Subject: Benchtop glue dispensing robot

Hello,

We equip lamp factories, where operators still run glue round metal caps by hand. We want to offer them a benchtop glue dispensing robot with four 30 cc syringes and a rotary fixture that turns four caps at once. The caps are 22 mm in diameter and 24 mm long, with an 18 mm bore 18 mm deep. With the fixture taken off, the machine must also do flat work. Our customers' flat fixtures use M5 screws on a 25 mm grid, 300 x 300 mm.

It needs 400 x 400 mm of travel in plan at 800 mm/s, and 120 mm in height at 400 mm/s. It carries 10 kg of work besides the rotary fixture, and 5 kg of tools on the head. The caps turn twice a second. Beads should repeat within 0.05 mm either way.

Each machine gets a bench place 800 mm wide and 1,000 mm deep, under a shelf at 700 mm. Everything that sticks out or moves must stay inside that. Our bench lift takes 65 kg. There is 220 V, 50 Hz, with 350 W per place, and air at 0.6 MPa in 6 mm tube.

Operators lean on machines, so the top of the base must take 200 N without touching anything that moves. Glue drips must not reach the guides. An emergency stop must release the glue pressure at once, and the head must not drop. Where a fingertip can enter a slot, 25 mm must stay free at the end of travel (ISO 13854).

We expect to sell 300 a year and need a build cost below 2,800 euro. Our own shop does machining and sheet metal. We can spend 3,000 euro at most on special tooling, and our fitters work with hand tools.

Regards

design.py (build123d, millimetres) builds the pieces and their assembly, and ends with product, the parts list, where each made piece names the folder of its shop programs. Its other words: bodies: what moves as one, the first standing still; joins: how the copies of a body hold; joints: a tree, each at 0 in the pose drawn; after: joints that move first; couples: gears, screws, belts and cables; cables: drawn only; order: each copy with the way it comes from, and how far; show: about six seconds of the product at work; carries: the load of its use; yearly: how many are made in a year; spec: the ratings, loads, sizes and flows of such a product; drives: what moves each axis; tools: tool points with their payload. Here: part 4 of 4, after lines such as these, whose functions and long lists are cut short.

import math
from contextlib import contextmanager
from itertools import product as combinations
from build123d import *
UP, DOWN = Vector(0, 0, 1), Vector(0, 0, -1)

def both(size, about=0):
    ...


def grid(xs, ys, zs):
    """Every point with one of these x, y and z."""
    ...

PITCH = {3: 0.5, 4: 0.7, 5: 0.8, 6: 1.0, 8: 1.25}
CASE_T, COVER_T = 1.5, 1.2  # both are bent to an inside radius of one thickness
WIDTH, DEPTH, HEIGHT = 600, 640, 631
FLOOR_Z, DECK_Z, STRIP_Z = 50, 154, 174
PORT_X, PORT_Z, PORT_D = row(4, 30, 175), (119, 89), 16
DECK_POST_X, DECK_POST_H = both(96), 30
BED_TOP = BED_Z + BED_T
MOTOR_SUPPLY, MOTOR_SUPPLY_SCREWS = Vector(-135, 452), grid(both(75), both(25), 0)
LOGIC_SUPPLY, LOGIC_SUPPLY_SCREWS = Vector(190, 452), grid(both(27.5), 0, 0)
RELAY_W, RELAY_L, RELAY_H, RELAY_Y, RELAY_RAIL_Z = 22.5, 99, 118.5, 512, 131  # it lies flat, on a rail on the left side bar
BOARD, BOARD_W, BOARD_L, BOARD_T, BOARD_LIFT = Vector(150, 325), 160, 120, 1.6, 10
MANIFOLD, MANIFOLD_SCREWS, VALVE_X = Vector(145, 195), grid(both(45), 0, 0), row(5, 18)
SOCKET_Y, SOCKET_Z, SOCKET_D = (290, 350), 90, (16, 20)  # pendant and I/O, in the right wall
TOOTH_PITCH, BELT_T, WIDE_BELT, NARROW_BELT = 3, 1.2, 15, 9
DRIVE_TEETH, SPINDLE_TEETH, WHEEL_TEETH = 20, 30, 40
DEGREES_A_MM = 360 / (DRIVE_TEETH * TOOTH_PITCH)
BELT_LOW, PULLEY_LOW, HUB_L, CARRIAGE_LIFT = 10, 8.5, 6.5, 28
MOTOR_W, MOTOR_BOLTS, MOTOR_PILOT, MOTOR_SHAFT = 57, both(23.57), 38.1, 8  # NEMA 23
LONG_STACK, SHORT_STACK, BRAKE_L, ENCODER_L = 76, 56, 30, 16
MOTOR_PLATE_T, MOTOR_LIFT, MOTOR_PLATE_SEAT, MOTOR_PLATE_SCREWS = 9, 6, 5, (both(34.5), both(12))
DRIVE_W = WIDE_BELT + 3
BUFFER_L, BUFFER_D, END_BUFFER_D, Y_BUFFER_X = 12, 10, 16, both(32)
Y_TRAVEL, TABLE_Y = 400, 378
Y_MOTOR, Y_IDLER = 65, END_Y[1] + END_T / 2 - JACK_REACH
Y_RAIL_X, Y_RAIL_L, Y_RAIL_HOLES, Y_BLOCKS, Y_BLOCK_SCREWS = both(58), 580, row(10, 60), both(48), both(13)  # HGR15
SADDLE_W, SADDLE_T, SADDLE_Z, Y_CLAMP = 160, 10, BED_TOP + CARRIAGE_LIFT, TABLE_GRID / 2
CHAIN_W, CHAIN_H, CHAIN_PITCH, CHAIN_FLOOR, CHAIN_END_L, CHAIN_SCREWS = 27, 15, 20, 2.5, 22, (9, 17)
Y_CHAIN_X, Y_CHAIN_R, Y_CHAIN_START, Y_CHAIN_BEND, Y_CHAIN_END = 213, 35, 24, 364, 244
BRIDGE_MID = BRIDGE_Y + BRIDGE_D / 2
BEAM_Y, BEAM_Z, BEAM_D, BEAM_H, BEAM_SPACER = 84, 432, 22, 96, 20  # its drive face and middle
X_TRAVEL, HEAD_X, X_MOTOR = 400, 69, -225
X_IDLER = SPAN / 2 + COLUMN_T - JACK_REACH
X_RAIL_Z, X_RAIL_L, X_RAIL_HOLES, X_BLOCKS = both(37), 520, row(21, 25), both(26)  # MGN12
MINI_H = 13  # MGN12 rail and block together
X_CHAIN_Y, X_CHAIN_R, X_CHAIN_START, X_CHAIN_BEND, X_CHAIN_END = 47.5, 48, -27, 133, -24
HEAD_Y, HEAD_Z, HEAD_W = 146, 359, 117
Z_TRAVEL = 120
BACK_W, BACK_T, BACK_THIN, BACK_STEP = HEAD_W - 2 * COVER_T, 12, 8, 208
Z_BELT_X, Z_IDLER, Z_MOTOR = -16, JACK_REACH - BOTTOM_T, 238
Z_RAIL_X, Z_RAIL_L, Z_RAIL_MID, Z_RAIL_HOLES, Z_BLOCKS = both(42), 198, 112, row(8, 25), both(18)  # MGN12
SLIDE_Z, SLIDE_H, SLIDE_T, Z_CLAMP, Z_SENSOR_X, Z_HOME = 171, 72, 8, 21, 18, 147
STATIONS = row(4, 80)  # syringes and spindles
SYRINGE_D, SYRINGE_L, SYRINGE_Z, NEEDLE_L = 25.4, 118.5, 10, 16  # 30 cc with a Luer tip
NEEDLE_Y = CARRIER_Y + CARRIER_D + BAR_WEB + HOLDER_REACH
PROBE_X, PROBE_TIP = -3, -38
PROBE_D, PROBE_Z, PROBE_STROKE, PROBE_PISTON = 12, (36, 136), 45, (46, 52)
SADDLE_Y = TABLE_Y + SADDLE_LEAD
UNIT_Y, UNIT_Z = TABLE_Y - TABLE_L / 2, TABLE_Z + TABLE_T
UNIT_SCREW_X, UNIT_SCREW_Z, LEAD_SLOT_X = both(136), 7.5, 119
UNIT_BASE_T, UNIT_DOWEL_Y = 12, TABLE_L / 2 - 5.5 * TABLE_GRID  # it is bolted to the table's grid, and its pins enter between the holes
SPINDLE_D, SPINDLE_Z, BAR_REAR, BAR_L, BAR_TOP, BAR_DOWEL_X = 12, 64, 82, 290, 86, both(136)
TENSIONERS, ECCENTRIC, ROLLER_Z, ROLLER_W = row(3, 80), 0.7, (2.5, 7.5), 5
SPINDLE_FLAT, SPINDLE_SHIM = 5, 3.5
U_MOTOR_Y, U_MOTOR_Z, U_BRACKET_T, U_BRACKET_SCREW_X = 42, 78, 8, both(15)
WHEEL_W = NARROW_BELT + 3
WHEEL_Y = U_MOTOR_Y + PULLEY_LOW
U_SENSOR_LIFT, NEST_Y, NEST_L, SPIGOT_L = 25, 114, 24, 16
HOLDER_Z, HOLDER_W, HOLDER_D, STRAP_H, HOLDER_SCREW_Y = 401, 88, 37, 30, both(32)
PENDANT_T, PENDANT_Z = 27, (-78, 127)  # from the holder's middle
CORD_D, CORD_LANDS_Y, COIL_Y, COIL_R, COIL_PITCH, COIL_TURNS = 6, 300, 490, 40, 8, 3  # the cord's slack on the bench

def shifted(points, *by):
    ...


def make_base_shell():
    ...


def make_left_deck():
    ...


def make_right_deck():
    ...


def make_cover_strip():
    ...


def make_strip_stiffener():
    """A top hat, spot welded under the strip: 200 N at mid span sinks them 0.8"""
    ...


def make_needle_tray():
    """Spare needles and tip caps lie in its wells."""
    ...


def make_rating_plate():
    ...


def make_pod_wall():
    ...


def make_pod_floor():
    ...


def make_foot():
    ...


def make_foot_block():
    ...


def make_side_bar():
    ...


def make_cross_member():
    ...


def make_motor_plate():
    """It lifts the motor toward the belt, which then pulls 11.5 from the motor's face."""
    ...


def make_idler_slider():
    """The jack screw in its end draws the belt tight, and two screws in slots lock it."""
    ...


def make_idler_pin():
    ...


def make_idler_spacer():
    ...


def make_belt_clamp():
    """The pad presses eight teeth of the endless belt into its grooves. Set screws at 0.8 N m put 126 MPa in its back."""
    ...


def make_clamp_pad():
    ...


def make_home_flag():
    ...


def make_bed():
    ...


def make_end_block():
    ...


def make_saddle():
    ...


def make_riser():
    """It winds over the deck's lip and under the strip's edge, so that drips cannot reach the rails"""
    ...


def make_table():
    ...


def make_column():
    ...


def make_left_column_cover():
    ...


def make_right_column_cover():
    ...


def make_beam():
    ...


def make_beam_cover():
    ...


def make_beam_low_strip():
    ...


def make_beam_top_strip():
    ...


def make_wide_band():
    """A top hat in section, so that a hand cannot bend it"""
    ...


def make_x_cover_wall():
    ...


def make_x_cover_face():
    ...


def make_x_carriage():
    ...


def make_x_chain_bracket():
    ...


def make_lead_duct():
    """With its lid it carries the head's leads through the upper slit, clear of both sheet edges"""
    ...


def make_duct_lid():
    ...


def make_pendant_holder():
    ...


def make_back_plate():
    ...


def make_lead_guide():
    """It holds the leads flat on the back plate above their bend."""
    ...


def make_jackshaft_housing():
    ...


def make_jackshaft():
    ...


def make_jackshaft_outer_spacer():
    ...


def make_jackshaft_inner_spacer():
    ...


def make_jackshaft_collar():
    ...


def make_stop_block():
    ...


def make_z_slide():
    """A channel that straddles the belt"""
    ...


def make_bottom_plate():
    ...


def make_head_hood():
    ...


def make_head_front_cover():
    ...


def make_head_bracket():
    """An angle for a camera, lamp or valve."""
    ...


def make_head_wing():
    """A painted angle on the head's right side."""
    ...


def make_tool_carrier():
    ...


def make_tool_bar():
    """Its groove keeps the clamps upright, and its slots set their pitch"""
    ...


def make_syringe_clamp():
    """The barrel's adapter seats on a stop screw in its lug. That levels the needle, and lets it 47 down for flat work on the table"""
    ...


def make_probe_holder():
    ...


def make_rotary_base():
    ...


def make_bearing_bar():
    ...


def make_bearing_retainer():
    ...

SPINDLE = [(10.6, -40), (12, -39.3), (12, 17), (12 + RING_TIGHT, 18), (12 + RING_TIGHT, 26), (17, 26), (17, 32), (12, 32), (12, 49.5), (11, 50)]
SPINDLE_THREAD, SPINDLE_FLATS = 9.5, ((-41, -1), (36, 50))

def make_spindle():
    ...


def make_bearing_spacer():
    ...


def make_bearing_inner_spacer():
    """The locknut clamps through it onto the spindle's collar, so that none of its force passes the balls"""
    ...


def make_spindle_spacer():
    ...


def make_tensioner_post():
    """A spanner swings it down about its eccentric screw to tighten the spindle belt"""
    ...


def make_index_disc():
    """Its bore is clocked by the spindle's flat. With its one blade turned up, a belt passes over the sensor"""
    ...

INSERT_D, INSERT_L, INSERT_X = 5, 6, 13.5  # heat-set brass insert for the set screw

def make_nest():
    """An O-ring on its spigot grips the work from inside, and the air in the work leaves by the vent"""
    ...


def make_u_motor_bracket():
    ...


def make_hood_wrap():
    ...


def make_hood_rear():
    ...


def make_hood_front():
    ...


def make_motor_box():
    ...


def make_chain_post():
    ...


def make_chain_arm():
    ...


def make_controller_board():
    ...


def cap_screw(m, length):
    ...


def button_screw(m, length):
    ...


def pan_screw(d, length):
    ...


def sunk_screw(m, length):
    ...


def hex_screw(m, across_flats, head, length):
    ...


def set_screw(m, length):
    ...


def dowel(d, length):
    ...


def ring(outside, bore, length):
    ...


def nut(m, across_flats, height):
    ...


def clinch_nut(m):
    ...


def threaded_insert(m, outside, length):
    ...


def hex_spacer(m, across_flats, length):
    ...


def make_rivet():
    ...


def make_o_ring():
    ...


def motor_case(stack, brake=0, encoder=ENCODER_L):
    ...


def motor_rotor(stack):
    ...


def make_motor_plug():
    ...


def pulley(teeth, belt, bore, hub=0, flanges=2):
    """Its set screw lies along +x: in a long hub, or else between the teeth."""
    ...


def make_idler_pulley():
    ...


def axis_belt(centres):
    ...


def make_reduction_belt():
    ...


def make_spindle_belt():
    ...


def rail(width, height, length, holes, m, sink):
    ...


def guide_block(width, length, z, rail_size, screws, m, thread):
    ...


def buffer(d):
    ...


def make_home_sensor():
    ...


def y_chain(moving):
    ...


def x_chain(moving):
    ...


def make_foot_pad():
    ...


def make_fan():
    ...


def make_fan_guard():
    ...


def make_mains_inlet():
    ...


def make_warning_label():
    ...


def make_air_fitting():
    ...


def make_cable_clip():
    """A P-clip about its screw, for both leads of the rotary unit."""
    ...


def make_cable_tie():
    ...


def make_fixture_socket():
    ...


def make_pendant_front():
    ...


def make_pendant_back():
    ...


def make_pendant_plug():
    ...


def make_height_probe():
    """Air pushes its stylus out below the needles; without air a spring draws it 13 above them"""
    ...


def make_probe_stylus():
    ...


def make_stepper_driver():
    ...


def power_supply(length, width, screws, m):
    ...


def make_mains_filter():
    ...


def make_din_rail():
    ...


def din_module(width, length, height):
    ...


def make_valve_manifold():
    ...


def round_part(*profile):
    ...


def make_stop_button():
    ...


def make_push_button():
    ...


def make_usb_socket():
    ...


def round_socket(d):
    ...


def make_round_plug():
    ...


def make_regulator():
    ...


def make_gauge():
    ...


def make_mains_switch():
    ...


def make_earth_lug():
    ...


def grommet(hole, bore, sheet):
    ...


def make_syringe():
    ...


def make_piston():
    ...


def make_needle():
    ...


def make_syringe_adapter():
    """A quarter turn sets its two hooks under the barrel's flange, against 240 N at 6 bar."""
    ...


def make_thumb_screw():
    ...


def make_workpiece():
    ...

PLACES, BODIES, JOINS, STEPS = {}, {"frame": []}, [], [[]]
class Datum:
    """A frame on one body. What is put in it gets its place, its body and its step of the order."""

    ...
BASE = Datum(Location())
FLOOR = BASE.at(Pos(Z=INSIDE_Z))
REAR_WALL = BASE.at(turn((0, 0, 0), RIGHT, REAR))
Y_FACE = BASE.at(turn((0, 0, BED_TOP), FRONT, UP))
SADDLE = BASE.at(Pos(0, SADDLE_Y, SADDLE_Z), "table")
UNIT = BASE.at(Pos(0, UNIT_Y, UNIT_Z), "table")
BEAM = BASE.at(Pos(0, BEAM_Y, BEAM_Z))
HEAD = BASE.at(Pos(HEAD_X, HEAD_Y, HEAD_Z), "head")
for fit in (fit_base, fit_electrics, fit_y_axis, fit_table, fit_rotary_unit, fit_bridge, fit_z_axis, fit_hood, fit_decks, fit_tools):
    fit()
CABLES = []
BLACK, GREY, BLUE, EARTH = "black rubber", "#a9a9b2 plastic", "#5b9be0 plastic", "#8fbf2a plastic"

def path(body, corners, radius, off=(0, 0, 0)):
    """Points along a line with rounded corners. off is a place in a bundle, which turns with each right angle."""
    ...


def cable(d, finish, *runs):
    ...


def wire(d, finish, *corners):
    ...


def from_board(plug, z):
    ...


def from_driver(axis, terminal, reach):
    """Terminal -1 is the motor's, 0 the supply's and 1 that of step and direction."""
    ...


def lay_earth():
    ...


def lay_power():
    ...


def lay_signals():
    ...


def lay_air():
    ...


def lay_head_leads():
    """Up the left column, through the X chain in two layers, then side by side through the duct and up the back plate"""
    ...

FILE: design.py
def lay_table_leads():
    """Out of the rear port, through the Y chain, and along the hood through the clip."""
    low, high, far = DECK_Z + CHAIN_H / 2, DECK_Z + CHAIN_H / 2 + 2 * Y_CHAIN_R, Y_CHAIN_BEND + Y_CHAIN_R
    on_unit = lambda *points: shifted([Vector(p) for p in points], 0, UNIT_Y, UNIT_Z)
    port_x, port_z = PORT_X[3], PORT_Z[0]

    def chain(x):
        return path("table", [(x, Y_CHAIN_BEND, low), (x, far, low), (x, far, high), (x, Y_CHAIN_END + 10, high)], Y_CHAIN_R)

    plug = MOTOR_W / 2 + 4.25
    wire(6, BLACK, *from_driver("Y", -1, 32), (-92, Y_MOTOR, 91), (-plug, Y_MOTOR, 91), (-plug, Y_MOTOR, BED_TOP + MOTOR_LIFT + 15 - LONG_STACK))
    x, top, clip_y, upper, lower = Y_CHAIN_X - 7, high - UNIT_Z, -4.5, 21.5, 15.2
    cable(6, GREY,
          path("frame", [*from_driver("U", -1, 24), (-84, 153, 94), (port_x - 2, 153, 94), (port_x - 2, 115, 94), (port_x - 2, 40, port_z - 2), (port_x - 2, -14, port_z - 2),
                         (194, -64, 98), (190, -68, 153), (208, -36, 195), (x + 4, 6, low), (x + 4, Y_CHAIN_START + 10, low)], 20), chain(x),
          path("table", on_unit((x, 29, top), (x, 10, top)), 20))
    for colour, off in zip(("red", "#2a56c0", "#e8791e", "white"), grid(both(0.9), 0, both(0.9))):  # cores, where the two jackets meet
        cable(1.6, f"{colour} plastic", path("table", on_unit((x, 10, top), (x, clip_y, top), (x, clip_y, upper), (x - 8, clip_y, upper)), 6.5, off))
    plug_y, plug_z = U_MOTOR_Y + 8 - LONG_STACK, U_MOTOR_Z - plug
    cable(6, BLACK, path("table", on_unit((x - 8, clip_y, upper), (122, clip_y, upper), (76, -10, -5), (35, -18, -5), (35, plug_y, plug_z), (8, plug_y, plug_z)), 19))
    x, start, slot_x, sensor_z = Y_CHAIN_X - 2, from_board("home U", 122), LEAD_SLOT_X - 2, UNIT_BASE_T + U_SENSOR_LIFT + 2
    cable(4, GREY,
          path("frame", [*start, (port_x + 3, 60, port_z + 1), (port_x + 3, -6, port_z + 1), (214, -36, port_z + 1), (216, -38, 192), (x + 6, 6, low), (x + 6, Y_CHAIN_START + 10, low)], 14), chain(x),
          path("table", on_unit((x, 29, top), (x, clip_y, top), (x, clip_y, lower), (slot_x, clip_y, lower), (slot_x, 15, lower),
                                (STATIONS[-1], 34, sensor_z), (STATIONS[-1], WHEEL_Y - 7, sensor_z)), 12.5))


def lay_pendant_cord():
    """1.5 m, so that the pendant reaches the operator at the front; the slack is coiled on the bench"""
    x, top = WIDTH / 2 + 5.5 + PENDANT_T / 2, HOLDER_Z + PENDANT_Z[0] - 39
    corners = [(1, 1), (-1, 1), (-1, -1), (1, -1)] * COIL_TURNS
    coil = [(WIDTH / 2 + i * COIL_R, COIL_Y + j * COIL_R, CORD_D / 2 + k * COIL_PITCH / 4) for k, (i, j) in enumerate(corners)]
    lands = [(WIDTH / 2 + CORD_D, CORD_LANDS_Y, CORD_D / 2), (WIDTH / 2 + COIL_R, COIL_Y - COIL_R, CORD_D / 2)]
    bend = (WIDTH / 2 + 54, SOCKET_Y[0], SOCKET_Z)
    cable(CORD_D, "#e8791e plastic", [["frame", [x, BRIDGE_MID, top], [0, 0, -1]], ["frame", [x + 7, BRIDGE_MID, 185], [0, 0, -1]]],
          path("frame", [(x + 7, BRIDGE_MID, 160), (x + 6, BRIDGE_MID, 125), *lands, *coil, bend], COIL_R)[:-1],
          path("frame", [coil[-1], bend, (WIDTH / 2 + 30, SOCKET_Y[0], SOCKET_Z)], 20)[1:])


for lay in (lay_earth, lay_power, lay_signals, lay_air, lay_head_leads, lay_table_leads, lay_pendant_cord):
    lay()


# ======================================================================== Assembly
def copies(piece, shape):
    return [place * shape for place in PLACES[piece]]


if __name__ == "__main__":
    assembly = Compound(children=[
        *copies("Base shell", make_base_shell()),  # Base shell
        *copies("Left deck", make_left_deck()),  # Left deck
        *copies("Right deck", make_right_deck()),  # Right deck
        *copies("Cover strip", make_cover_strip()),  # Cover strip
        *copies("Strip stiffener", make_strip_stiffener()),  # Strip stiffener
        *copies("Needle tray", make_needle_tray()),  # Needle tray
        *copies("Rating plate", make_rating_plate()),  # Rating plate
        *copies("Pod wall", make_pod_wall()),  # Pod wall
        *copies("Pod floor", make_pod_floor()),  # Pod floor
        *copies("Foot", make_foot()),  # Foot
        *copies("Foot block", make_foot_block()),  # Foot block
        *copies("Side bar", make_side_bar()),  # Side bar
        *copies("Cross member", make_cross_member()),  # Cross member
        *copies("Controller board", make_controller_board()),  # Controller board
        *copies("Motor plate", make_motor_plate()),  # Motor plate
        *copies("Idler slider", make_idler_slider()),  # Idler slider
        *copies("Idler pin", make_idler_pin()),  # Idler pin
        *copies("Idler spacer", make_idler_spacer()),  # Idler spacer
        *copies("Belt clamp", make_belt_clamp()),  # Belt clamp
        *copies("Clamp pad", make_clamp_pad()),  # Clamp pad
        *copies("Home flag", make_home_flag()),  # Home flag
        *copies("Bed", make_bed()),  # Bed
        *copies("End block", make_end_block()),  # End block
        *copies("Saddle", make_saddle()),  # Saddle
        *copies("Riser", make_riser()),  # Riser
        *copies("Table", make_table()),  # Table
        *copies("Column", make_column()),  # Column
        *copies("Left column cover", make_left_column_cover()),  # Left column cover
        *copies("Right column cover", make_right_column_cover()),  # Right column cover
        *copies("Beam", make_beam()),  # Beam
        *copies("Beam cover", make_beam_cover()),  # Beam cover
        *copies("Beam low strip", make_beam_low_strip()),  # Beam low strip
        *copies("Beam top strip", make_beam_top_strip()),  # Beam top strip
        *copies("Wide band", make_wide_band()),  # Wide band
        *copies("X cover wall", make_x_cover_wall()),  # X cover wall
        *copies("X cover face", make_x_cover_face()),  # X cover face
        *copies("X carriage", make_x_carriage()),  # X carriage
        *copies("X chain bracket", make_x_chain_bracket()),  # X chain bracket
        *copies("Lead duct", make_lead_duct()),  # Lead duct
        *copies("Duct lid", make_duct_lid()),  # Duct lid
        *copies("Pendant holder", make_pendant_holder()),  # Pendant holder
        *copies("Back plate", make_back_plate()),  # Back plate
        *copies("Lead guide", make_lead_guide()),  # Lead guide
        *copies("Jackshaft housing", make_jackshaft_housing()),  # Jackshaft housing
        *copies("Jackshaft", make_jackshaft()),  # Jackshaft
        *copies("Jackshaft outer spacer", make_jackshaft_outer_spacer()),  # Jackshaft outer spacer
        *copies("Jackshaft inner spacer", make_jackshaft_inner_spacer()),  # Jackshaft inner spacer
        *copies("Jackshaft collar", make_jackshaft_collar()),  # Jackshaft collar
        *copies("Stop block", make_stop_block()),  # Stop block
        *copies("Z slide", make_z_slide()),  # Z slide
        *copies("Bottom plate", make_bottom_plate()),  # Bottom plate
        *copies("Head hood", make_head_hood()),  # Head hood
        *copies("Head front cover", make_head_front_cover()),  # Head front cover
        *copies("Head bracket", make_head_bracket()),  # Head bracket
        *copies("Head wing", make_head_wing()),  # Head wing
        *copies("Tool carrier", make_tool_carrier()),  # Tool carrier
        *copies("Tool bar", make_tool_bar()),  # Tool bar
        *copies("Syringe clamp", make_syringe_clamp()),  # Syringe clamp
        *copies("Probe holder", make_probe_holder()),  # Probe holder
        *copies("Rotary base", make_rotary_base()),  # Rotary base
        *copies("Bearing bar", make_bearing_bar()),  # Bearing bar
        *copies("Bearing retainer", make_bearing_retainer()),  # Bearing retainer
        *copies("Spindle", make_spindle()),  # Spindle
        *copies("Bearing spacer", make_bearing_spacer()),  # Bearing spacer
        *copies("Bearing inner spacer", make_bearing_inner_spacer()),  # Bearing inner spacer
        *copies("Spindle spacer", make_spindle_spacer()),  # Spindle spacer
        *copies("Tensioner post", make_tensioner_post()),  # Tensioner post
        *copies("Index disc", make_index_disc()),  # Index disc
        *copies("Nest", make_nest()),  # Nest
        *copies("U motor bracket", make_u_motor_bracket()),  # U motor bracket
        *copies("Hood wrap", make_hood_wrap()),  # Hood wrap
        *copies("Hood rear", make_hood_rear()),  # Hood rear
        *copies("Hood front", make_hood_front()),  # Hood front
        *copies("Motor box", make_motor_box()),  # Motor box
        *copies("Chain post", make_chain_post()),  # Chain post
        *copies("Chain arm", make_chain_arm()),  # Chain arm
        *copies("Motor stator", motor_case(LONG_STACK)),  # Motor stator
        *copies("Motor rotor", motor_rotor(LONG_STACK)),  # Motor rotor
        *copies("Brake motor stator", motor_case(SHORT_STACK, BRAKE_L)),  # Brake motor stator
        *copies("Brake motor rotor", motor_rotor(SHORT_STACK)),  # Brake motor rotor
        *copies("Spindle motor stator", motor_case(LONG_STACK, encoder=0)),  # Spindle motor stator
        *copies("Spindle motor rotor", motor_rotor(LONG_STACK)),  # Spindle motor rotor
        *copies("Motor plug", make_motor_plug()),  # Motor plug
        *copies("Spindle motor plug", make_motor_plug()),  # Spindle motor plug
        *copies("Drive pulley", pulley(DRIVE_TEETH, WIDE_BELT, MOTOR_SHAFT)),  # Drive pulley
        *copies("Narrow pulley", pulley(DRIVE_TEETH, NARROW_BELT, MOTOR_SHAFT, HUB_L, flanges=1)),  # Narrow pulley
        *copies("Jackshaft wheel", pulley(WHEEL_TEETH, NARROW_BELT, MOTOR_SHAFT)),  # Jackshaft wheel
        *copies("Spindle wheel", pulley(WHEEL_TEETH, NARROW_BELT, SPINDLE_D)),  # Spindle wheel
        *copies("Spindle pulley", pulley(SPINDLE_TEETH, NARROW_BELT, SPINDLE_D, 4)),  # Spindle pulley
        *copies("Idler pulley", make_idler_pulley()),  # Idler pulley
        *copies("Y belt", axis_belt(Y_IDLER - Y_MOTOR)),  # Y belt
        *copies("X belt", axis_belt(X_IDLER - X_MOTOR)),  # X belt
        *copies("Z belt", axis_belt(Z_MOTOR - Z_IDLER)),  # Z belt
        *copies("Reduction belt", make_reduction_belt()),  # Reduction belt
        *copies("Spindle belt", make_spindle_belt()),  # Spindle belt
        *copies("Y rail", rail(15, 15, Y_RAIL_L, Y_RAIL_HOLES, 4, 5.3)),  # Y rail
        *copies("Y block", guide_block(34, 61.4, (4.3, CARRIAGE_LIFT), (15, 15), (Y_BLOCK_SCREWS, Y_BLOCK_SCREWS), 4, 5)),  # Y block
        *copies("X rail", rail(12, 8, X_RAIL_L, X_RAIL_HOLES, 3, 4.5)),  # X rail
        *copies("X block", guide_block(27, 45.4, (3, MINI_H), (12, 8), (both(10), both(10)), 3, 3.5)),  # X block
        *copies("Z rail", rail(12, 8, Z_RAIL_L, Z_RAIL_HOLES, 3, 4.5)),  # Z rail
        *copies("Z block", guide_block(27, 34.7, (3, MINI_H), (12, 8), (both(7.5), both(10)), 3, 3.5)),  # Z block
        *copies("Bearing 685 outer", ring(11, 6.96, 5)),  # Bearing 685 outer
        *copies("Bearing 685 inner", ring(6.9, 5, 5)),  # Bearing 685 inner
        *copies("Bearing 688 outer", ring(16, 10.66, 5)),  # Bearing 688 outer
        *copies("Bearing 688 inner", ring(10.6, 8, 5)),  # Bearing 688 inner
        *copies("Bearing 698 outer", ring(19, 11.56, 6)),  # Bearing 698 outer
        *copies("Bearing 698 inner", ring(11.5, 8, 6)),  # Bearing 698 inner
        *copies("Bearing 6001 outer", ring(28, 17.16, 8)),  # Bearing 6001 outer
        *copies("Bearing 6001 inner", ring(17.1, 12, 8)),  # Bearing 6001 inner
        *copies("Idler shim", ring(6.8, 5.1, 1.5)),  # Idler shim
        *copies("Roller shim", ring(10.5, 8.1, ROLLER_Z[0])),  # Roller shim
        *copies("Buffer", buffer(BUFFER_D)),  # Buffer
        *copies("End buffer", buffer(END_BUFFER_D)),  # End buffer
        *copies("Home sensor", make_home_sensor()),  # Home sensor
        *copies("Y chain fixed", y_chain(moving=False)),  # Y chain fixed
        *copies("Y chain moving", y_chain(moving=True)),  # Y chain moving
        *copies("X chain fixed", x_chain(moving=False)),  # X chain fixed
        *copies("X chain moving", x_chain(moving=True)),  # X chain moving
        *copies("Foot pad", make_foot_pad()),  # Foot pad
        *copies("Fan", make_fan()),  # Fan
        *copies("Fan guard", make_fan_guard()),  # Fan guard
        *copies("Mains inlet", make_mains_inlet()),  # Mains inlet
        *copies("Warning label", make_warning_label()),  # Warning label
        *copies("Air fitting", make_air_fitting()),  # Air fitting
        *copies("Port grommet", grommet(PORT_D, 14, CASE_T)),  # Port grommet
        *copies("Port plug", grommet(PORT_D, 0, CASE_T)),  # Port plug
        *copies("Head grommet", grommet(18, 16, COVER_T)),  # Head grommet
        *copies("Cable clip", make_cable_clip()),  # Cable clip
        *copies("Cable tie", make_cable_tie()),  # Cable tie
        *copies("Fixture socket", make_fixture_socket()),  # Fixture socket
        *copies("Pendant front", make_pendant_front()),  # Pendant front
        *copies("Pendant back", make_pendant_back()),  # Pendant back
        *copies("Pendant plug", make_pendant_plug()),  # Pendant plug
        *copies("Round plug", make_round_plug()),  # Round plug
        *copies("Round socket", round_socket(SOCKET_D[0])),  # Round socket
        *copies("Signal socket", round_socket(SOCKET_D[1])),  # Signal socket
        *copies("Stepper driver", make_stepper_driver()),  # Stepper driver
        *copies("Spindle driver", make_stepper_driver()),  # Spindle driver
        *copies("Motor supply", power_supply(215, 115, MOTOR_SUPPLY_SCREWS, 4)),  # Motor supply
        *copies("Logic supply", power_supply(99, 97, LOGIC_SUPPLY_SCREWS, 3)),  # Logic supply
        *copies("Mains filter", make_mains_filter()),  # Mains filter
        *copies("DIN rail", make_din_rail()),  # DIN rail
        *copies("Stop relay", din_module(RELAY_W, RELAY_L, RELAY_H)),  # Stop relay
        *copies("Terminal block", din_module(30, 60, 42)),  # Terminal block
        *copies("Mains switch", make_mains_switch()),  # Mains switch
        *copies("Stop button", make_stop_button()),  # Stop button
        *copies("Push button", make_push_button()),  # Push button
        *copies("USB socket", make_usb_socket()),  # USB socket
        *copies("Earth lug", make_earth_lug()),  # Earth lug
        *copies("Regulator", make_regulator()),  # Regulator
        *copies("Pressure gauge", make_gauge()),  # Pressure gauge
        *copies("Valve manifold", make_valve_manifold()),  # Valve manifold
        *copies("Syringe", make_syringe()),  # Syringe
        *copies("Piston", make_piston()),  # Piston
        *copies("Needle", make_needle()),  # Needle
        *copies("Syringe adapter", make_syringe_adapter()),  # Syringe adapter
        *copies("Height probe", make_height_probe()),  # Height probe
        *copies("Probe stylus", make_probe_stylus()),  # Probe stylus
        *copies("Workpiece", make_workpiece()),  # Workpiece
        *copies("Thumb screw", make_thumb_screw()),  # Thumb screw
        *copies("Spacer M4x20", hex_spacer(4, 7, BEAM_SPACER)),  # Spacer M4x20
        *copies("Spacer M4x30", hex_spacer(4, 7, DECK_POST_H)),  # Spacer M4x30
        *copies("Spacer M3x25", hex_spacer(3, 5.5, U_SENSOR_LIFT)),  # Spacer M3x25
        *copies("Fitting nut", nut(14, 17, 4)),  # Fitting nut
        *copies("Panel nut M16", nut(16, 19, 4)),  # Panel nut M16
        *copies("Panel nut M20", nut(20, 24, 4)),  # Panel nut M20
        *copies("Panel nut M22", nut(22, 27, 4)),  # Panel nut M22
        *copies("Panel nut M30", nut(30, 36, 4)),  # Panel nut M30
        *copies("Panel nut M40", nut(40, 46, 4)),  # Panel nut M40
        *copies("Screw M3x8", cap_screw(3, 8)),  # Screw M3x8
        *copies("Screw M3x10", cap_screw(3, 10)),  # Screw M3x10
        *copies("Screw M3x12", cap_screw(3, 12)),  # Screw M3x12
        *copies("Screw M3x16", cap_screw(3, 16)),  # Screw M3x16
        *copies("Screw M3x20", cap_screw(3, 20)),  # Screw M3x20
        *copies("Screw M3x25", cap_screw(3, 25)),  # Screw M3x25
        *copies("Screw M4x10", cap_screw(4, 10)),  # Screw M4x10
        *copies("Screw M4x12", cap_screw(4, 12)),  # Screw M4x12
        *copies("Screw M4x16", cap_screw(4, 16)),  # Screw M4x16
        *copies("Screw M4x20", cap_screw(4, 20)),  # Screw M4x20
        *copies("Screw M4x22", cap_screw(4, 22)),  # Screw M4x22
        *copies("Screw M4x35", cap_screw(4, 35)),  # Screw M4x35
        *copies("Screw M5x12", cap_screw(5, 12)),  # Screw M5x12
        *copies("Screw M5x16", cap_screw(5, 16)),  # Screw M5x16
        *copies("Screw M5x20", cap_screw(5, 20)),  # Screw M5x20
        *copies("Screw M5x40", cap_screw(5, 40)),  # Screw M5x40
        *copies("Screw M5x45", cap_screw(5, 45)),  # Screw M5x45
        *copies("Screw M6x30", cap_screw(6, 30)),  # Screw M6x30
        *copies("Screw M8x25", cap_screw(8, 25)),  # Screw M8x25
        *copies("Screw M8x50", cap_screw(8, 50)),  # Screw M8x50
        *copies("Hex screw M5x70", hex_screw(5, 8, 3.5, 70)),  # Hex screw M5x70
        *copies("Button screw M3x5", button_screw(3, 5)),  # Button screw M3x5
        *copies("Button screw M3x6", button_screw(3, 6)),  # Button screw M3x6
        *copies("Button screw M3x8", button_screw(3, 8)),  # Button screw M3x8
        *copies("Button screw M4x6", button_screw(4, 6)),  # Button screw M4x6
        *copies("Button screw M4x10", button_screw(4, 10)),  # Button screw M4x10
        *copies("Pan screw M3x8", pan_screw(3, 8)),  # Pan screw M3x8
        *copies("Pan screw M3x12", pan_screw(3, 12)),  # Pan screw M3x12
        *copies("Pan screw M4x8", pan_screw(4, 8)),  # Pan screw M4x8
        *copies("Pan screw M4x35", pan_screw(4, 35)),  # Pan screw M4x35
        *copies("Cover screw", pan_screw(4.2, 6.5)),  # Cover screw
        *copies("Spindle shim", ring(17, 12.1, SPINDLE_SHIM)),  # Spindle shim
        *copies("Sunk screw M3x8", sunk_screw(3, 8)),  # Sunk screw M3x8
        *copies("Sunk screw M4x10", sunk_screw(4, 10)),  # Sunk screw M4x10
        *copies("Set screw M4x4", set_screw(4, 4)),  # Set screw M4x4
        *copies("Set screw M4x5", set_screw(4, 5)),  # Set screw M4x5
        *copies("Set screw M4x8", set_screw(4, 8)),  # Set screw M4x8
        *copies("Dowel 3x12", dowel(3, 12)),  # Dowel 3x12
        *copies("Dowel 4x16", dowel(4, 16)),  # Dowel 4x16
        *copies("Dowel 5x16", dowel(5, 16)),  # Dowel 5x16
        *copies("Dowel 6x16", dowel(6, 16)),  # Dowel 6x16
        *copies("Dowel 6x24", dowel(6, 24)),  # Dowel 6x24
        *copies("Clinch nut M3", clinch_nut(3)),  # Clinch nut M3
        *copies("Clinch nut M4", clinch_nut(4)),  # Clinch nut M4
        *copies("Insert M4x6", threaded_insert(4, INSERT_D, INSERT_L)),  # Insert M4x6
        *copies("Standoff M3x10", ring(4.2, 3, BOARD_LIFT)),  # Standoff M3x10
        *copies("Earth stud", round_part((4, 0), (4, 12))),  # Earth stud
        *copies("Nut M4", nut(4, 7, 3.2)),  # Nut M4
        *copies("Thin nut M5", nut(5, 8, 2.5)),  # Thin nut M5
        *copies("Locknut M12", nut(12, 18, 6)),  # Locknut M12
        *copies("Rivet", make_rivet()),  # Rivet
        *copies("O-ring", make_o_ring()),  # O-ring
    ])

ALUMINIUM, SHEET_STEEL, STAINLESS_BAR, STAINLESS_SHEET = "aluminium 6061-T6", "steel DC01", "stainless steel 303", "stainless steel 304"
SHAFT_STEEL = "alloy steel 42CrMo4"
WHITE = "#ecebf4 paint"
MOTOR = "closed-loop stepper motor NEMA 23 x 76, 2 N m, 4 A, M4 flange holes, 170 N radial load 12 mm from its face, with 1000-line encoder"
SPINDLE_MOTOR = "stepper motor NEMA 23 x 76, 2 N m, 4 A, four leads, M4 flange holes"
BRAKE_MOTOR = "closed-loop stepper motor NEMA 23 x 56, 1.2 N m, 3 A, M4 flange holes, with 1000-line encoder and 24 V power-off brake"
PROBE = "touch probe sensor 12 mm, 24 V, on an air cylinder 8 x 45 with spring return"
PENDANT = "teach pendant with keypad and display, 5 V, 1.5 m cord"


def made(material, finish, **words):
    return {"material": material, "finish": finish, **words}


def milled():
    return made(ALUMINIUM, "aluminium")


def painted():
    return made(SHEET_STEEL, WHITE)


def bought(name, finish=None, material=None, grams=None, **words):
    return {key: value for key, value in {"bought": name, "finish": finish, "material": material, "grams": grams, **words}.items() if value}


def patched(standard, finish=None):
    """Screws that clamp under one diameter stretch too little to stay tight, and are bought with a nylon locking patch on the thread, which harms no plastic."""
    return bought(f"{standard} with nylon patch to DIN 267-28", finish)


def with_folders(pieces):
    return {name: entry if "bought" in entry else {"folder": name.lower().replace(" ", "_"), **entry} for name, entry in pieces.items()}


def thread(d, pitch, start, end, male=False, x=0, y=0):
    return {"male": male, "d": d, "pitch": pitch, "from": [x, y, start], "to": [x, y, end]}


def tapped(m, points, start, end):
    return [thread(m, PITCH[m], start, end, x=p.X, y=p.Y) for p in points]


def cross_thread(z, start, end):
    return {"male": False, "d": 4, "pitch": PITCH[4], "from": [end, 0, z], "to": [start, 0, z]}


def spacer_threads(m, length):
    return [thread(m, PITCH[m], 0, -6, male=True), thread(m, PITCH[m], length, length - 10)]


def chain_threads(radius, upper):
    return tapped(3, grid([x - upper for x in CHAIN_SCREWS], 0, 0), 2 * radius + CHAIN_H, 2 * radius + CHAIN_H - CHAIN_FLOOR)


def shaft_joint(body, on, piece, number, name=None):
    """A hinge about the z axis of a copy."""
    place = Datum(PLACES[piece][number - 1])
    return {"name": name or body, "type": "hinge", "on": on, "moves": body, "at": list(place.location.position), "axis": place.way(UP)}


def belted(follows, drive, between, belt_copy, **words):
    return {"follows": follows, "drive": drive, "between": between, "belt": belt_copy, **words}


MOTOR_THREADS = tapped(4, grid(MOTOR_BOLTS, MOTOR_BOLTS, 0), 0, -10)
X_RANGE, Y_RANGE = both(X_TRAVEL / 2, -HEAD_X), both(Y_TRAVEL / 2, DEPTH / 2 - SADDLE_Y)
WORK_Y = HEAD_Y + NEEDLE_Y - (UNIT_Y + NEST_Y + NEST_L + 18)  # caps under the needles
WORK_Z = UNIT_Z + SPINDLE_Z + 12 - (HEAD_Z + SYRINGE_Z - NEEDLE_L)  # needles 1 mm over the caps
TOUCH_X, TOUCH_Z = STATIONS[1] - PROBE_X - HEAD_X, UNIT_Z + SPINDLE_Z + 11 - HEAD_Z - PROBE_TIP  # stylus on the second cap

product = {
    "name": "Benchtop glue dispensing robot 400 x 400 x 120 with four-spindle rotary fixture",
    "yearly": 300,
    "pieces": with_folders({
        "Base shell": painted(),
        "Left deck": painted(),
        "Right deck": painted(),
        "Cover strip": made("structural steel S355", WHITE),
        "Strip stiffener": painted(),
        "Needle tray": made(STAINLESS_SHEET, "stainless steel"),
        "Rating plate": made("aluminium 5052-H32", "black paint"),
        "Pod wall": painted(),
        "Pod floor": painted(),
        "Foot": milled(),
        "Foot block": milled(),
        "Side bar": milled(),
        "Cross member": milled(),
        "Controller board": made("FR4", "green"),
        "Motor plate": milled(),
        "Idler slider": milled(),
        "Idler pin": made(SHAFT_STEEL, "blackened steel"),
        "Idler spacer": made(STAINLESS_BAR, "stainless steel"),
        "Belt clamp": milled(),
        "Clamp pad": milled(),
        "Home flag": made(SHEET_STEEL, "zinc steel"),
        "Bed": milled(),
        "End block": milled(),
        "Saddle": milled(),
        "Riser": milled(),
        "Table": milled(),
        "Column": made(ALUMINIUM, WHITE),
        "Left column cover": painted(),
        "Right column cover": painted(),
        "Beam": made("aluminium 6063-T6", "aluminium"),
        "Beam cover": painted(),
        "Beam low strip": painted(),
        "Beam top strip": painted(),
        "Wide band": painted(),
        "X cover wall": painted(),
        "X cover face": painted(),
        "X carriage": milled(),
        "X chain bracket": made(SHEET_STEEL, "zinc steel"),
        "Lead duct": milled(),
        "Duct lid": made(STAINLESS_SHEET, "stainless steel"),
        "Pendant holder": painted(),
        "Back plate": milled(),
        "Lead guide": milled(),
        "Jackshaft housing": milled(),
        "Jackshaft": made(SHAFT_STEEL, "blackened steel"),
        "Jackshaft outer spacer": milled(),
        "Jackshaft inner spacer": made(STAINLESS_BAR, "stainless steel"),
        "Jackshaft collar": made(STAINLESS_BAR, "stainless steel"),
        "Stop block": milled(),
        "Z slide": milled(),
        "Bottom plate": made(SHEET_STEEL, "zinc steel"),
        "Head hood": painted(),
        "Head front cover": painted(),
        "Head bracket": made("aluminium 6063-T6", "aluminium"),
        "Head wing": painted(),
        "Tool carrier": milled(),
        "Tool bar": milled(),
        "Syringe clamp": milled(),
        "Probe holder": milled(),
        "Rotary base": milled(),
        "Bearing bar": milled(),
        "Bearing retainer": made(SHEET_STEEL, "zinc steel"),
        "Spindle": made(STAINLESS_BAR, "stainless steel", threads=[thread(12, 1, SPINDLE[0][1], SPINDLE[0][1] + SPINDLE_THREAD, male=True)]),
        "Bearing spacer": milled(),
        "Bearing inner spacer": milled(),
        "Spindle spacer": milled(),
        "Tensioner post": made(STAINLESS_BAR, "stainless steel"),
        "Index disc": made(STAINLESS_SHEET, "stainless steel"),
        "Nest": made("acetal (POM)", "black plastic"),
        "U motor bracket": milled(),
        "Hood wrap": painted(),
        "Hood rear": painted(),
        "Hood front": painted(),
        "Motor box": painted(),
        "Chain post": milled(),
        "Chain arm": milled(),
        "Motor stator": bought(MOTOR, "black paint", "steel", 800, threads=MOTOR_THREADS),
        "Motor rotor": bought(MOTOR, "steel", "steel", 350),
        "Brake motor stator": bought(BRAKE_MOTOR, "black paint", "steel", 900, threads=MOTOR_THREADS),
        "Brake motor rotor": bought(BRAKE_MOTOR, "steel", "steel", 220),

        "Spindle motor stator": bought(SPINDLE_MOTOR, "black paint", "steel", 720, threads=MOTOR_THREADS),
        "Spindle motor rotor": bought(SPINDLE_MOTOR, "steel", "steel", 350),
        "Motor plug": bought("keyed plug, 12 pole, 5 A", "white plastic", "PA6"),
        "Spindle motor plug": bought("keyed plug, 4 pole, 5 A", "white plastic", "PA6"),
        "Drive pulley": bought("timing pulley HTD 3M, 20 teeth, 15 wide, bore 8, no hub", "aluminium", ALUMINIUM, threads=[cross_thread(DRIVE_W / 2, 4, 8)]),
        "Narrow pulley": bought("timing pulley HTD 3M, 20 teeth, 9 wide, bore 8, one flange", "aluminium", ALUMINIUM, threads=[cross_thread(-HUB_L / 2, 4, 8.5)]),
        "Jackshaft wheel": bought("timing pulley HTD 3M, 40 teeth, 9 wide, bore 8", "aluminium", ALUMINIUM, threads=[cross_thread(WHEEL_W / 2, 4, 17)]),
        "Spindle wheel": bought("timing pulley HTD 3M, 40 teeth, 9 wide, bore 12", "aluminium", ALUMINIUM, threads=[cross_thread(WHEEL_W / 2, 6, 17)]),
        "Spindle pulley": bought("timing pulley HTD 3M, 30 teeth, 9 wide, bore 12", "aluminium", ALUMINIUM, threads=[cross_thread(WHEEL_W / 2, 6, 12.5)]),
        "Idler pulley": bought("idler pulley HTD 3M, 20 teeth, 15 wide, bore 11", "aluminium", ALUMINIUM),
        "Y belt": bought("timing belt HTD 3M x 15, steel cord, 1113 long", "black rubber", "TPU"),
        "X belt": bought("timing belt HTD 3M x 15, steel cord, 999 long", "black rubber", "TPU"),
        "Z belt": bought("timing belt HTD 3M x 15, steel cord, 471 long", "black rubber", "TPU"),
        "Reduction belt": bought("timing belt 177-3M-9", "black rubber", "rubber CR"),
        "Spindle belt": bought("timing belt 612-3M-9", "black rubber", "rubber CR"),
        "Y rail": bought("linear guide HGH15CA, rail 580", "steel", "steel", 840),
        "Y block": bought("linear guide HGH15CA, rail 580", "steel", "steel", 180, threads=tapped(4, grid(Y_BLOCK_SCREWS, Y_BLOCK_SCREWS, 0), CARRIAGE_LIFT, CARRIAGE_LIFT - 5)),
        "X rail": bought("linear guide MGN12H, rail 520", "steel", "steel", 335),
        "X block": bought("linear guide MGN12H, rail 520", "steel", "steel", 54, threads=tapped(3, grid(both(10), both(10), 0), MINI_H, MINI_H - 3.5)),
        "Z rail": bought("linear guide MGN12C, rail 198", "steel", "steel", 128),
        "Z block": bought("linear guide MGN12C, rail 198", "steel", "steel", 34, threads=tapped(3, grid(both(7.5), both(10), 0), MINI_H, MINI_H - 3.5)),
        "Bearing 685 outer": bought("BEARING 685"),
        "Bearing 685 inner": bought("BEARING 685"),
        "Bearing 688 outer": bought("BEARING 688"),
        "Bearing 688 inner": bought("BEARING 688"),
        "Bearing 698 outer": bought("BEARING 698"),
        "Bearing 698 inner": bought("BEARING 698"),
        "Bearing 6001 outer": bought("BEARING 6001"),
        "Bearing 6001 inner": bought("BEARING 6001"),
        "Idler shim": bought("bearing shim 5 x 7 x 1.5", "steel", "steel"),
        "Roller shim": bought("bearing shim 8 x 10.5 x 2.5", "steel", "steel"),
        "Buffer": bought("polyurethane buffer 10 x 12 with M4 stud", "black rubber", "TPU", threads=[thread(4, 0.7, 0, -6, male=True)]),
        "End buffer": bought("polyurethane buffer 16 x 12 with M4 stud, 5 J", "black rubber", "TPU", threads=[thread(4, 0.7, 0, -6, male=True)]),
        "Home sensor": bought("slotted optical sensor 24 V, NPN, with lead", "black plastic", "PC"),
        "Y chain fixed": bought("drag chain 10 x 20, R35", "black plastic", "PA6"),
        "Y chain moving": bought("drag chain 10 x 20, R35", "black plastic", "PA6", threads=chain_threads(Y_CHAIN_R, Y_CHAIN_BEND - Y_CHAIN_END)),
        "X chain fixed": bought("drag chain 10 x 20, R48", "black plastic", "PA6"),
        "X chain moving": bought("drag chain 10 x 20, R48", "black plastic", "PA6", threads=chain_threads(X_CHAIN_R, X_CHAIN_BEND - HEAD_X - X_CHAIN_END)),
        "Foot pad": bought("conical rubber foot 49 x 24 with steel washer", "black rubber", "rubber NR"),
        "Fan": bought("fan 80 x 25, 24 V 2 W", "black plastic", "PBT-GF30", 80),
        "Fan guard": bought("wire finger guard 80", "chrome", "steel"),
        "Mains inlet": bought("IEC C14 mains inlet 250 V with fuse T4A", "black plastic", "PA6 V0"),
        "Warning label": bought("vinyl label 76 x 26", "#e6c619 plastic", "PVC"),
        "Air fitting": bought("push-in bulkhead union for 6 mm tube", "chrome", "brass C360", threads=[thread(14, 1, 0, -10, male=True)]),
        "Port grommet": bought("grommet for a 16 mm hole", "black rubber", "rubber EPDM"),
        "Port plug": bought("blind grommet for a 16 mm hole", "black rubber", "rubber EPDM"),
        "Head grommet": bought("grommet for an 18 mm hole", "black rubber", "rubber EPDM"),
        "Cable clip": bought("nylon P-clip", "#b9b9c0 plastic", "PA6"),
        "Cable tie": bought("cable tie 2.5 x 100", "black plastic", "PA6"),
        "Fixture socket": bought("empty connector housing, 4 pole, spare for a fixture's sensor", "black plastic", "PA6"),
        "Pendant front": bought(PENDANT, "#e2611a plastic", "ABS", 220),
        "Pendant back": bought(PENDANT, "black plastic", "ABS", 200),
        "Pendant plug": bought(PENDANT, "#e2611a plastic", "PVC"),
        "Round plug": bought("circular plug GX16, 4 pole, keyed", "chrome", "zinc"),
        "Round socket": bought("circular panel socket GX16, 4 pole, keyed", "chrome", "zinc", threads=[thread(16, 1, 0, -12, male=True)]),
        "Signal socket": bought("circular panel socket GX20, 12 pole, keyed", "chrome", "zinc", threads=[thread(20, 1, 0, -12, male=True)]),
        "Stepper driver": bought("closed-loop stepper driver 20-50 V, 6 A peak, with enable input, alarm output and 24 V 0.5 A brake output", "black paint", ALUMINIUM, 280),
        "Spindle driver": bought("microstepping driver 20-50 V, 5.6 A peak, with enable input and alarm output", "black paint", ALUMINIUM, 280),
        "Motor supply": bought("enclosed power supply 220 V to 36 V, 350 W", "aluminium", ALUMINIUM, 760, threads=tapped(4, MOTOR_SUPPLY_SCREWS, 0, 6)),
        "Logic supply": bought("enclosed power supply 220 V to 24 V, 75 W", "aluminium", ALUMINIUM, 300, threads=tapped(3, LOGIC_SUPPLY_SCREWS, 0, 6)),
        "Mains filter": bought("mains filter 250 V 6 A", "zinc steel", "steel", 110),
        "DIN rail": bought("DIN rail 35 x 7.5, 40 long", "zinc steel", "steel"),
        "Stop relay": bought("safety relay 24 V, two channels, monitored reset, two instant and two 0.5 s delayed contacts 250 V 6 A, plug-in terminals", "yellow plastic", "PA6 V0", 220),
        "Terminal block": bought("distribution terminal block, 2 x 6 ways, 24 A", "grey plastic", "PA6 V0", 60),
        "Mains switch": bought("SWITCH rocker", "black plastic"),
        "Stop button": bought("emergency stop switch, latching, 2 NC", "red plastic", "PA6", threads=[thread(22, 1, 0, -12, male=True)]),
        "Push button": bought("push button switch 16 mm, 24 V", "green plastic", "PA6", threads=[thread(16, 1, 0, -12, male=True)]),
        "USB socket": bought("USB A panel socket", "black plastic", "PA6", threads=[thread(22, 1, 0, -20, male=True)]),
        "Earth lug": bought("ring terminal M4 for the earth wire", "brass", "brass C260"),
        "Regulator": bought("pressure regulator 0.1 to 0.6 MPa", "black plastic", ALUMINIUM, 140, threads=[thread(30, 1.5, 0, 9, male=True)]),
        "Pressure gauge": bought("panel pressure gauge 40 mm, 1 MPa", "chrome", "steel", 70, threads=[thread(40, 1.5, 0, -12, male=True)]),
        "Valve manifold": bought("manifold with five 3/2 solenoid valves 24 V 2.5 W", "aluminium", ALUMINIUM, 540, threads=tapped(4, MANIFOLD_SCREWS, 0, 10)),
        "Syringe": bought("dispensing syringe barrel 30 cc", "#f0e2b8 plastic", "PP"),
        "Piston": bought("wiper piston 30 cc", "white plastic", "HDPE"),
        "Needle": bought("dispensing needle 16 G, Luer", "#3a6fd8 plastic", "PP"),
        "Syringe adapter": bought("barrel adapter 30 cc for 4 mm tube", "#3a6fd8 plastic", "acetal (POM)"),
        "Height probe": bought(PROBE, "steel", "stainless steel 304"),
        "Probe stylus": bought(PROBE, "steel", "stainless steel 304"),
        "Workpiece": bought("lamp cap 22 x 24", "brass", ALUMINIUM, prop=True),
        "Thumb screw": bought("knurled thumb screw DIN 464 M4", "steel", "steel", threads=[thread(4, 0.7, 0, -22, male=True)]),
        "Spacer M4x20": bought("hex spacer M4 x 20", "brass", "brass C360", threads=spacer_threads(4, BEAM_SPACER)),
        "Spacer M4x30": bought("hex spacer M4 x 30", "brass", "brass C360", threads=spacer_threads(4, DECK_POST_H)),
        "Spacer M3x25": bought("hex spacer M3 x 25", "brass", "brass C360", threads=spacer_threads(3, U_SENSOR_LIFT)),
        "Fitting nut": bought("bulkhead nut M14 x 1", "chrome", "brass C360", threads=[thread(14, 1, 0, 4)]),
        "Panel nut M16": bought("panel nut M16 x 1", "chrome", "brass C360", threads=[thread(16, 1, 0, 4)]),
        "Panel nut M20": bought("panel nut M20 x 1", "chrome", "brass C360", threads=[thread(20, 1, 0, 4)]),
        "Panel nut M22": bought("panel nut M22 x 1", "chrome", "brass C360", threads=[thread(22, 1, 0, 4)]),
        "Panel nut M30": bought("panel nut M30 x 1.5", "chrome", "brass C360", threads=[thread(30, 1.5, 0, 4)]),
        "Panel nut M40": bought("panel nut M40 x 1.5", "chrome", "brass C360", threads=[thread(40, 1.5, 0, 4)]),
        "Screw M3x8": patched("ISO4762 M3x8"),
        "Screw M3x10": patched("ISO4762 M3x10"),
        "Screw M3x12": bought("ISO4762 M3x12"),
        "Screw M3x16": bought("ISO4762 M3x16"),
        "Screw M3x20": bought("ISO4762 M3x20"),
        "Screw M3x25": bought("ISO4762 M3x25"),
        "Screw M4x10": patched("ISO4762 M4x10"),
        "Screw M4x12": bought("ISO4762 M4x12"),
        "Screw M4x16": bought("ISO4762 M4x16"),
        "Screw M4x20": bought("ISO4762 M4x20"),
        "Screw M4x22": bought("ISO4762 M4x22"),
        "Screw M4x35": bought("ISO4762 M4x35"),
        "Screw M5x12": patched("ISO4762 M5x12"),
        "Screw M5x16": bought("ISO4762 M5x16"),
        "Screw M5x20": bought("ISO4762 M5x20"),
        "Screw M5x40": bought("ISO4762 M5x40"),
        "Screw M5x45": bought("ISO4762 M5x45"),
        "Screw M6x30": bought("ISO4762 M6x30"),
        "Screw M8x25": bought("ISO4762 M8x25"),
        "Screw M8x50": bought("ISO4762 M8x50"),
        "Hex screw M5x70": bought("ISO4017 M5x70", "stainless steel"),
        "Button screw M3x5": patched("ISO7380 M3x5", "stainless steel"),
        "Button screw M3x6": patched("ISO7380 M3x6", "stainless steel"),
        "Button screw M3x8": patched("ISO7380 M3x8", "stainless steel"),
        "Button screw M4x6": patched("ISO7380 M4x6", "stainless steel"),
        "Button screw M4x10": patched("ISO7380 M4x10", "stainless steel"),
        "Pan screw M3x8": patched("ISO7045 M3x8", "stainless steel"),
        "Pan screw M3x12": bought("ISO7045 M3x12", "stainless steel"),
        "Pan screw M4x8": patched("ISO7045 M4x8", "stainless steel"),
        "Pan screw M4x35": bought("ISO7045 M4x35", "stainless steel"),
        "Cover screw": bought("TAPPING 4.2x6.5", "stainless steel"),
        "Spindle shim": bought("support washer 12 x 17 x 3.5", "steel", "steel"),
        "Sunk screw M3x8": patched("ISO10642 M3x8", "stainless steel"),
        "Sunk screw M4x10": patched("ISO10642 M4x10"),
        "Set screw M4x4": bought("ISO4026 M4x4"),
        "Set screw M4x5": bought("ISO4026 M4x5"),
        "Set screw M4x8": bought("ISO4026 M4x8"),
        "Dowel 3x12": bought("ISO2338 3x12"),
        "Dowel 4x16": bought("ISO2338 4x16"),
        "Dowel 5x16": bought("ISO2338 5x16"),
        "Dowel 6x16": bought("ISO2338 6x16"),
        "Dowel 6x24": bought("ISO2338 6x24"),
        "Clinch nut M3": bought("CLINCH M3"),
        "Clinch nut M4": bought("CLINCH M4"),
        "Insert M4x6": bought("INSERT M4x6"),
        "Standoff M3x10": bought("STANDOFF M3x10"),
        "Earth stud": bought("STUD M4x12"),
        "Nut M4": bought("ISO4032 M4"),
        "Thin nut M5": bought("ISO4035 M5", "stainless steel"),
        "Locknut M12": bought("ISO4035 M12x1"),
        "Rivet": bought("RIVET 3x2", "aluminium"),
        "O-ring": bought("ORING 15.5x1.5"),
    }),
    "bodies": BODIES,
    "joins": JOINS,
    "joints": [
        {"name": "y", "type": "slide", "on": "frame", "moves": "table", "at": [0, SADDLE_Y, SADDLE_Z], "axis": [0, 1, 0], "range": Y_RANGE},
        {"name": "x", "type": "slide", "on": "frame", "moves": "head", "at": [HEAD_X, BEAM_Y + CARRIAGE_LIFT, BEAM_Z], "axis": [1, 0, 0], "range": X_RANGE},
        {"name": "z", "type": "slide", "on": "head", "moves": "slide", "at": [HEAD_X, HEAD_Y + BACK_T + MINI_H, HEAD_Z + SLIDE_Z], "axis": [0, 0, 1],
         "range": [-Z_TRAVEL, 0], "after": {"y": -200}},  # no latch: the controller first moves the hood from under the needles
        {"name": "probe", "type": "slide", "on": "slide", "moves": "stylus", "at": [HEAD_X + PROBE_X, HEAD_Y + NEEDLE_Y, HEAD_Z + PROBE_Z[0]], "axis": [0, 0, 1], "range": [0, PROBE_STROKE]},
        shaft_joint("spindle 2", "table", "Spindle", 2, "u"),
        *[shaft_joint(f"spindle {k}", "table", "Spindle", k) for k in (1, 3, 4)],
        *[shaft_joint(f"tensioner {k}", "table", "Tensioner post", k) for k in (1, 2, 3)],
        shaft_joint("y motor", "frame", "Motor rotor", 1), shaft_joint("y idler", "frame", "Idler pin", 1),
        shaft_joint("u motor", "table", "Spindle motor rotor", 1),
        shaft_joint("x motor", "frame", "Motor rotor", 2), shaft_joint("x idler", "frame", "Idler pin", 2),
        shaft_joint("z motor", "head", "Brake motor rotor", 1), shaft_joint("jackshaft", "head", "Jackshaft", 1), shaft_joint("z idler", "head", "Idler pin", 3),
    ],
    "couples": [
        belted("y motor", "y", ["Drive pulley-1", "Belt clamp-1"], "Y belt-1", ratio=-DEGREES_A_MM),
        belted("y idler", "y motor", ["Idler pulley-1", "Drive pulley-1"], "Y belt-1"),
        belted("x motor", "x", ["Drive pulley-2", "Belt clamp-2"], "X belt-1", ratio=-DEGREES_A_MM),
        belted("x idler", "x motor", ["Idler pulley-2", "Drive pulley-2"], "X belt-1"),
        belted("jackshaft", "z", ["Drive pulley-3", "Belt clamp-3"], "Z belt-1", ratio=-DEGREES_A_MM),
        belted("z idler", "jackshaft", ["Idler pulley-3", "Drive pulley-3"], "Z belt-1"),
        belted("z motor", "jackshaft", ["Narrow pulley-2", "Jackshaft wheel-1"], "Reduction belt-2"),
        belted("u motor", "u", ["Narrow pulley-1", "Spindle wheel-1"], "Reduction belt-1"),
        *[belted(f"spindle {k}", "u", [f"Spindle pulley-{k}", "Spindle pulley-2"], "Spindle belt-1") for k in (1, 3, 4)],
        *[belted(f"tensioner {k}", "u", [f"Bearing 688 outer-{2 * k}", "Spindle pulley-2"], "Spindle belt-1", crossed=True) for k in (1, 2, 3)],
    ],
    # Rated is 0.6 of the holding torque, which the motors give to half speed; at full speed about 0.45 is left.
    # The 20-tooth pulleys have a pitch radius of 9.55, and the axis belts are set to 80 N a run: 160 N on a shaft that is rated 170.
    # At full speed Y holds 7 J and X 3.7 J. Two end buffers take Y's in 5 mm and one X's, while the belt clamp is still 2 short of a pulley.
    "drives": [
        {"joint": "y", "by": ["Motor stator-1", "Motor rotor-1"], "rated": 125, "peak": 200, "speed": 800},
        {"joint": "x", "by": ["Motor stator-2", "Motor rotor-2"], "rated": 125, "peak": 200, "speed": 800},
        {"joint": "z", "by": ["Brake motor stator-1", "Brake motor rotor-1"], "rated": 140, "peak": 235, "speed": 400, "brake": True},
        {"joint": "u", "by": ["Spindle motor stator-1", "Spindle motor rotor-1"], "rated": 2.2, "peak": 3.7, "speed": 720},
        {"joint": "probe", "by": ["Height probe-1", "Probe stylus-1"], "rated": 3, "peak": 28, "speed": 150},  # 1 and 6 bar, less its spring
    ],
    "tools": [{"on": "Needle-2", "at": [HEAD_X + STATIONS[1], HEAD_Y + NEEDLE_Y, HEAD_Z + SYRINGE_Z - NEEDLE_L], "payload_kg": 5},
              {"on": "Table-1", "at": [0, TABLE_Y + 60, UNIT_Z], "payload_kg": 10}],
    "carries": [{"on": ["Table-1"], "newtons": 100}, {"on": ["Tool bar-1"], "newtons": 50}],
    # 220 V, fuse T4A: inlet > mains switch > filter > logic supply; filter > stop relay's first delayed contact > motor supply.
    # Earth: inlet > its own stud in the floor; left stud > filter, motor supply, left deck; right stud > logic supply, right deck.
    # 36 V, 9.7 A: motor supply > terminal block > four drivers, 6 A peak each.
    # 24 V, 3.2 A: logic supply > controller board > sensors, fan, stop relay; the board makes 5 V for the pendant and the drivers' inputs, and 3.3 V.
    #   Stop relay's first instant contact > the five valves; its second delayed contact > brake terminal of driver Z,
    #   whose brake output frees the Z brake only while the motor holds: not before the motor supply is up, and not on an alarm.
    # Each driver takes step, direction and enable from the board and gives it an alarm, on which all axes halt and the valves shut.
    # Y motor and encoder: driver Y, under the bed. X motor and encoder: driver X, up the left column.
    # Z motor with brake, and its encoder: driver Z, by two cables up the left column and through the X chain.
    # U motor, open loop: driver U, by four cores out of the rear port and through the Y chain; its home sensor checks the count at every turn.
    # Home sensors Y, X, Z, U and the height probe: board inputs, by the bed, the right column, the X chain and the Y chain.
    # Stop button: its two contacts are the relay's two channels. At once the valves lose their supply and vent the syringes, the stylus rises,
    #   and the second instant contact has the board brake all axes (0.27 s and 107 mm from 800 mm/s); after 0.5 s the drives are cut and the Z brake closes.
    #   Nothing comes back until the button is released and Reset, which is wired to the relay, is pressed.
    "cables": CABLES,
    "order": STEPS[0],
    "show": [
        {"move": {"x": -HEAD_X - 135, "y": WORK_Y - 90}, "seconds": 1},
        {"move": {"x": TOUCH_X, "y": WORK_Y}, "seconds": 0.6},
        {"move": {"z": TOUCH_Z}, "seconds": 0.5},
        {"move": {"probe": PROBE_STROKE}, "seconds": 0.5},
        {"move": {"x": -HEAD_X, "z": WORK_Z}, "seconds": 0.5},
        {"move": {"u": 360}, "seconds": 0.8, "steady": True},
        {"move": {"u": 1080, "y": WORK_Y + 12}, "seconds": 1.4, "steady": True},
        {"move": {"z": 0}, "seconds": 0.5},
        {"move": {"x": 0, "y": 0, "probe": 0}, "seconds": 0.9},
    ],
    "spec": {"grams": 50000, "size": [None, None, HEIGHT], "volts": 220, "watts": 350,
             "flows": [{"of": "glue", "bar": 6, "in": [HEAD_X + STATIONS[0], HEAD_Y + NEEDLE_Y, HEAD_Z + SYRINGE_Z + 50],
                        "out": [HEAD_X + STATIONS[0], HEAD_Y + NEEDLE_Y, HEAD_Z + SYRINGE_Z - NEEDLE_L + 1], "bore": 1}]},
}
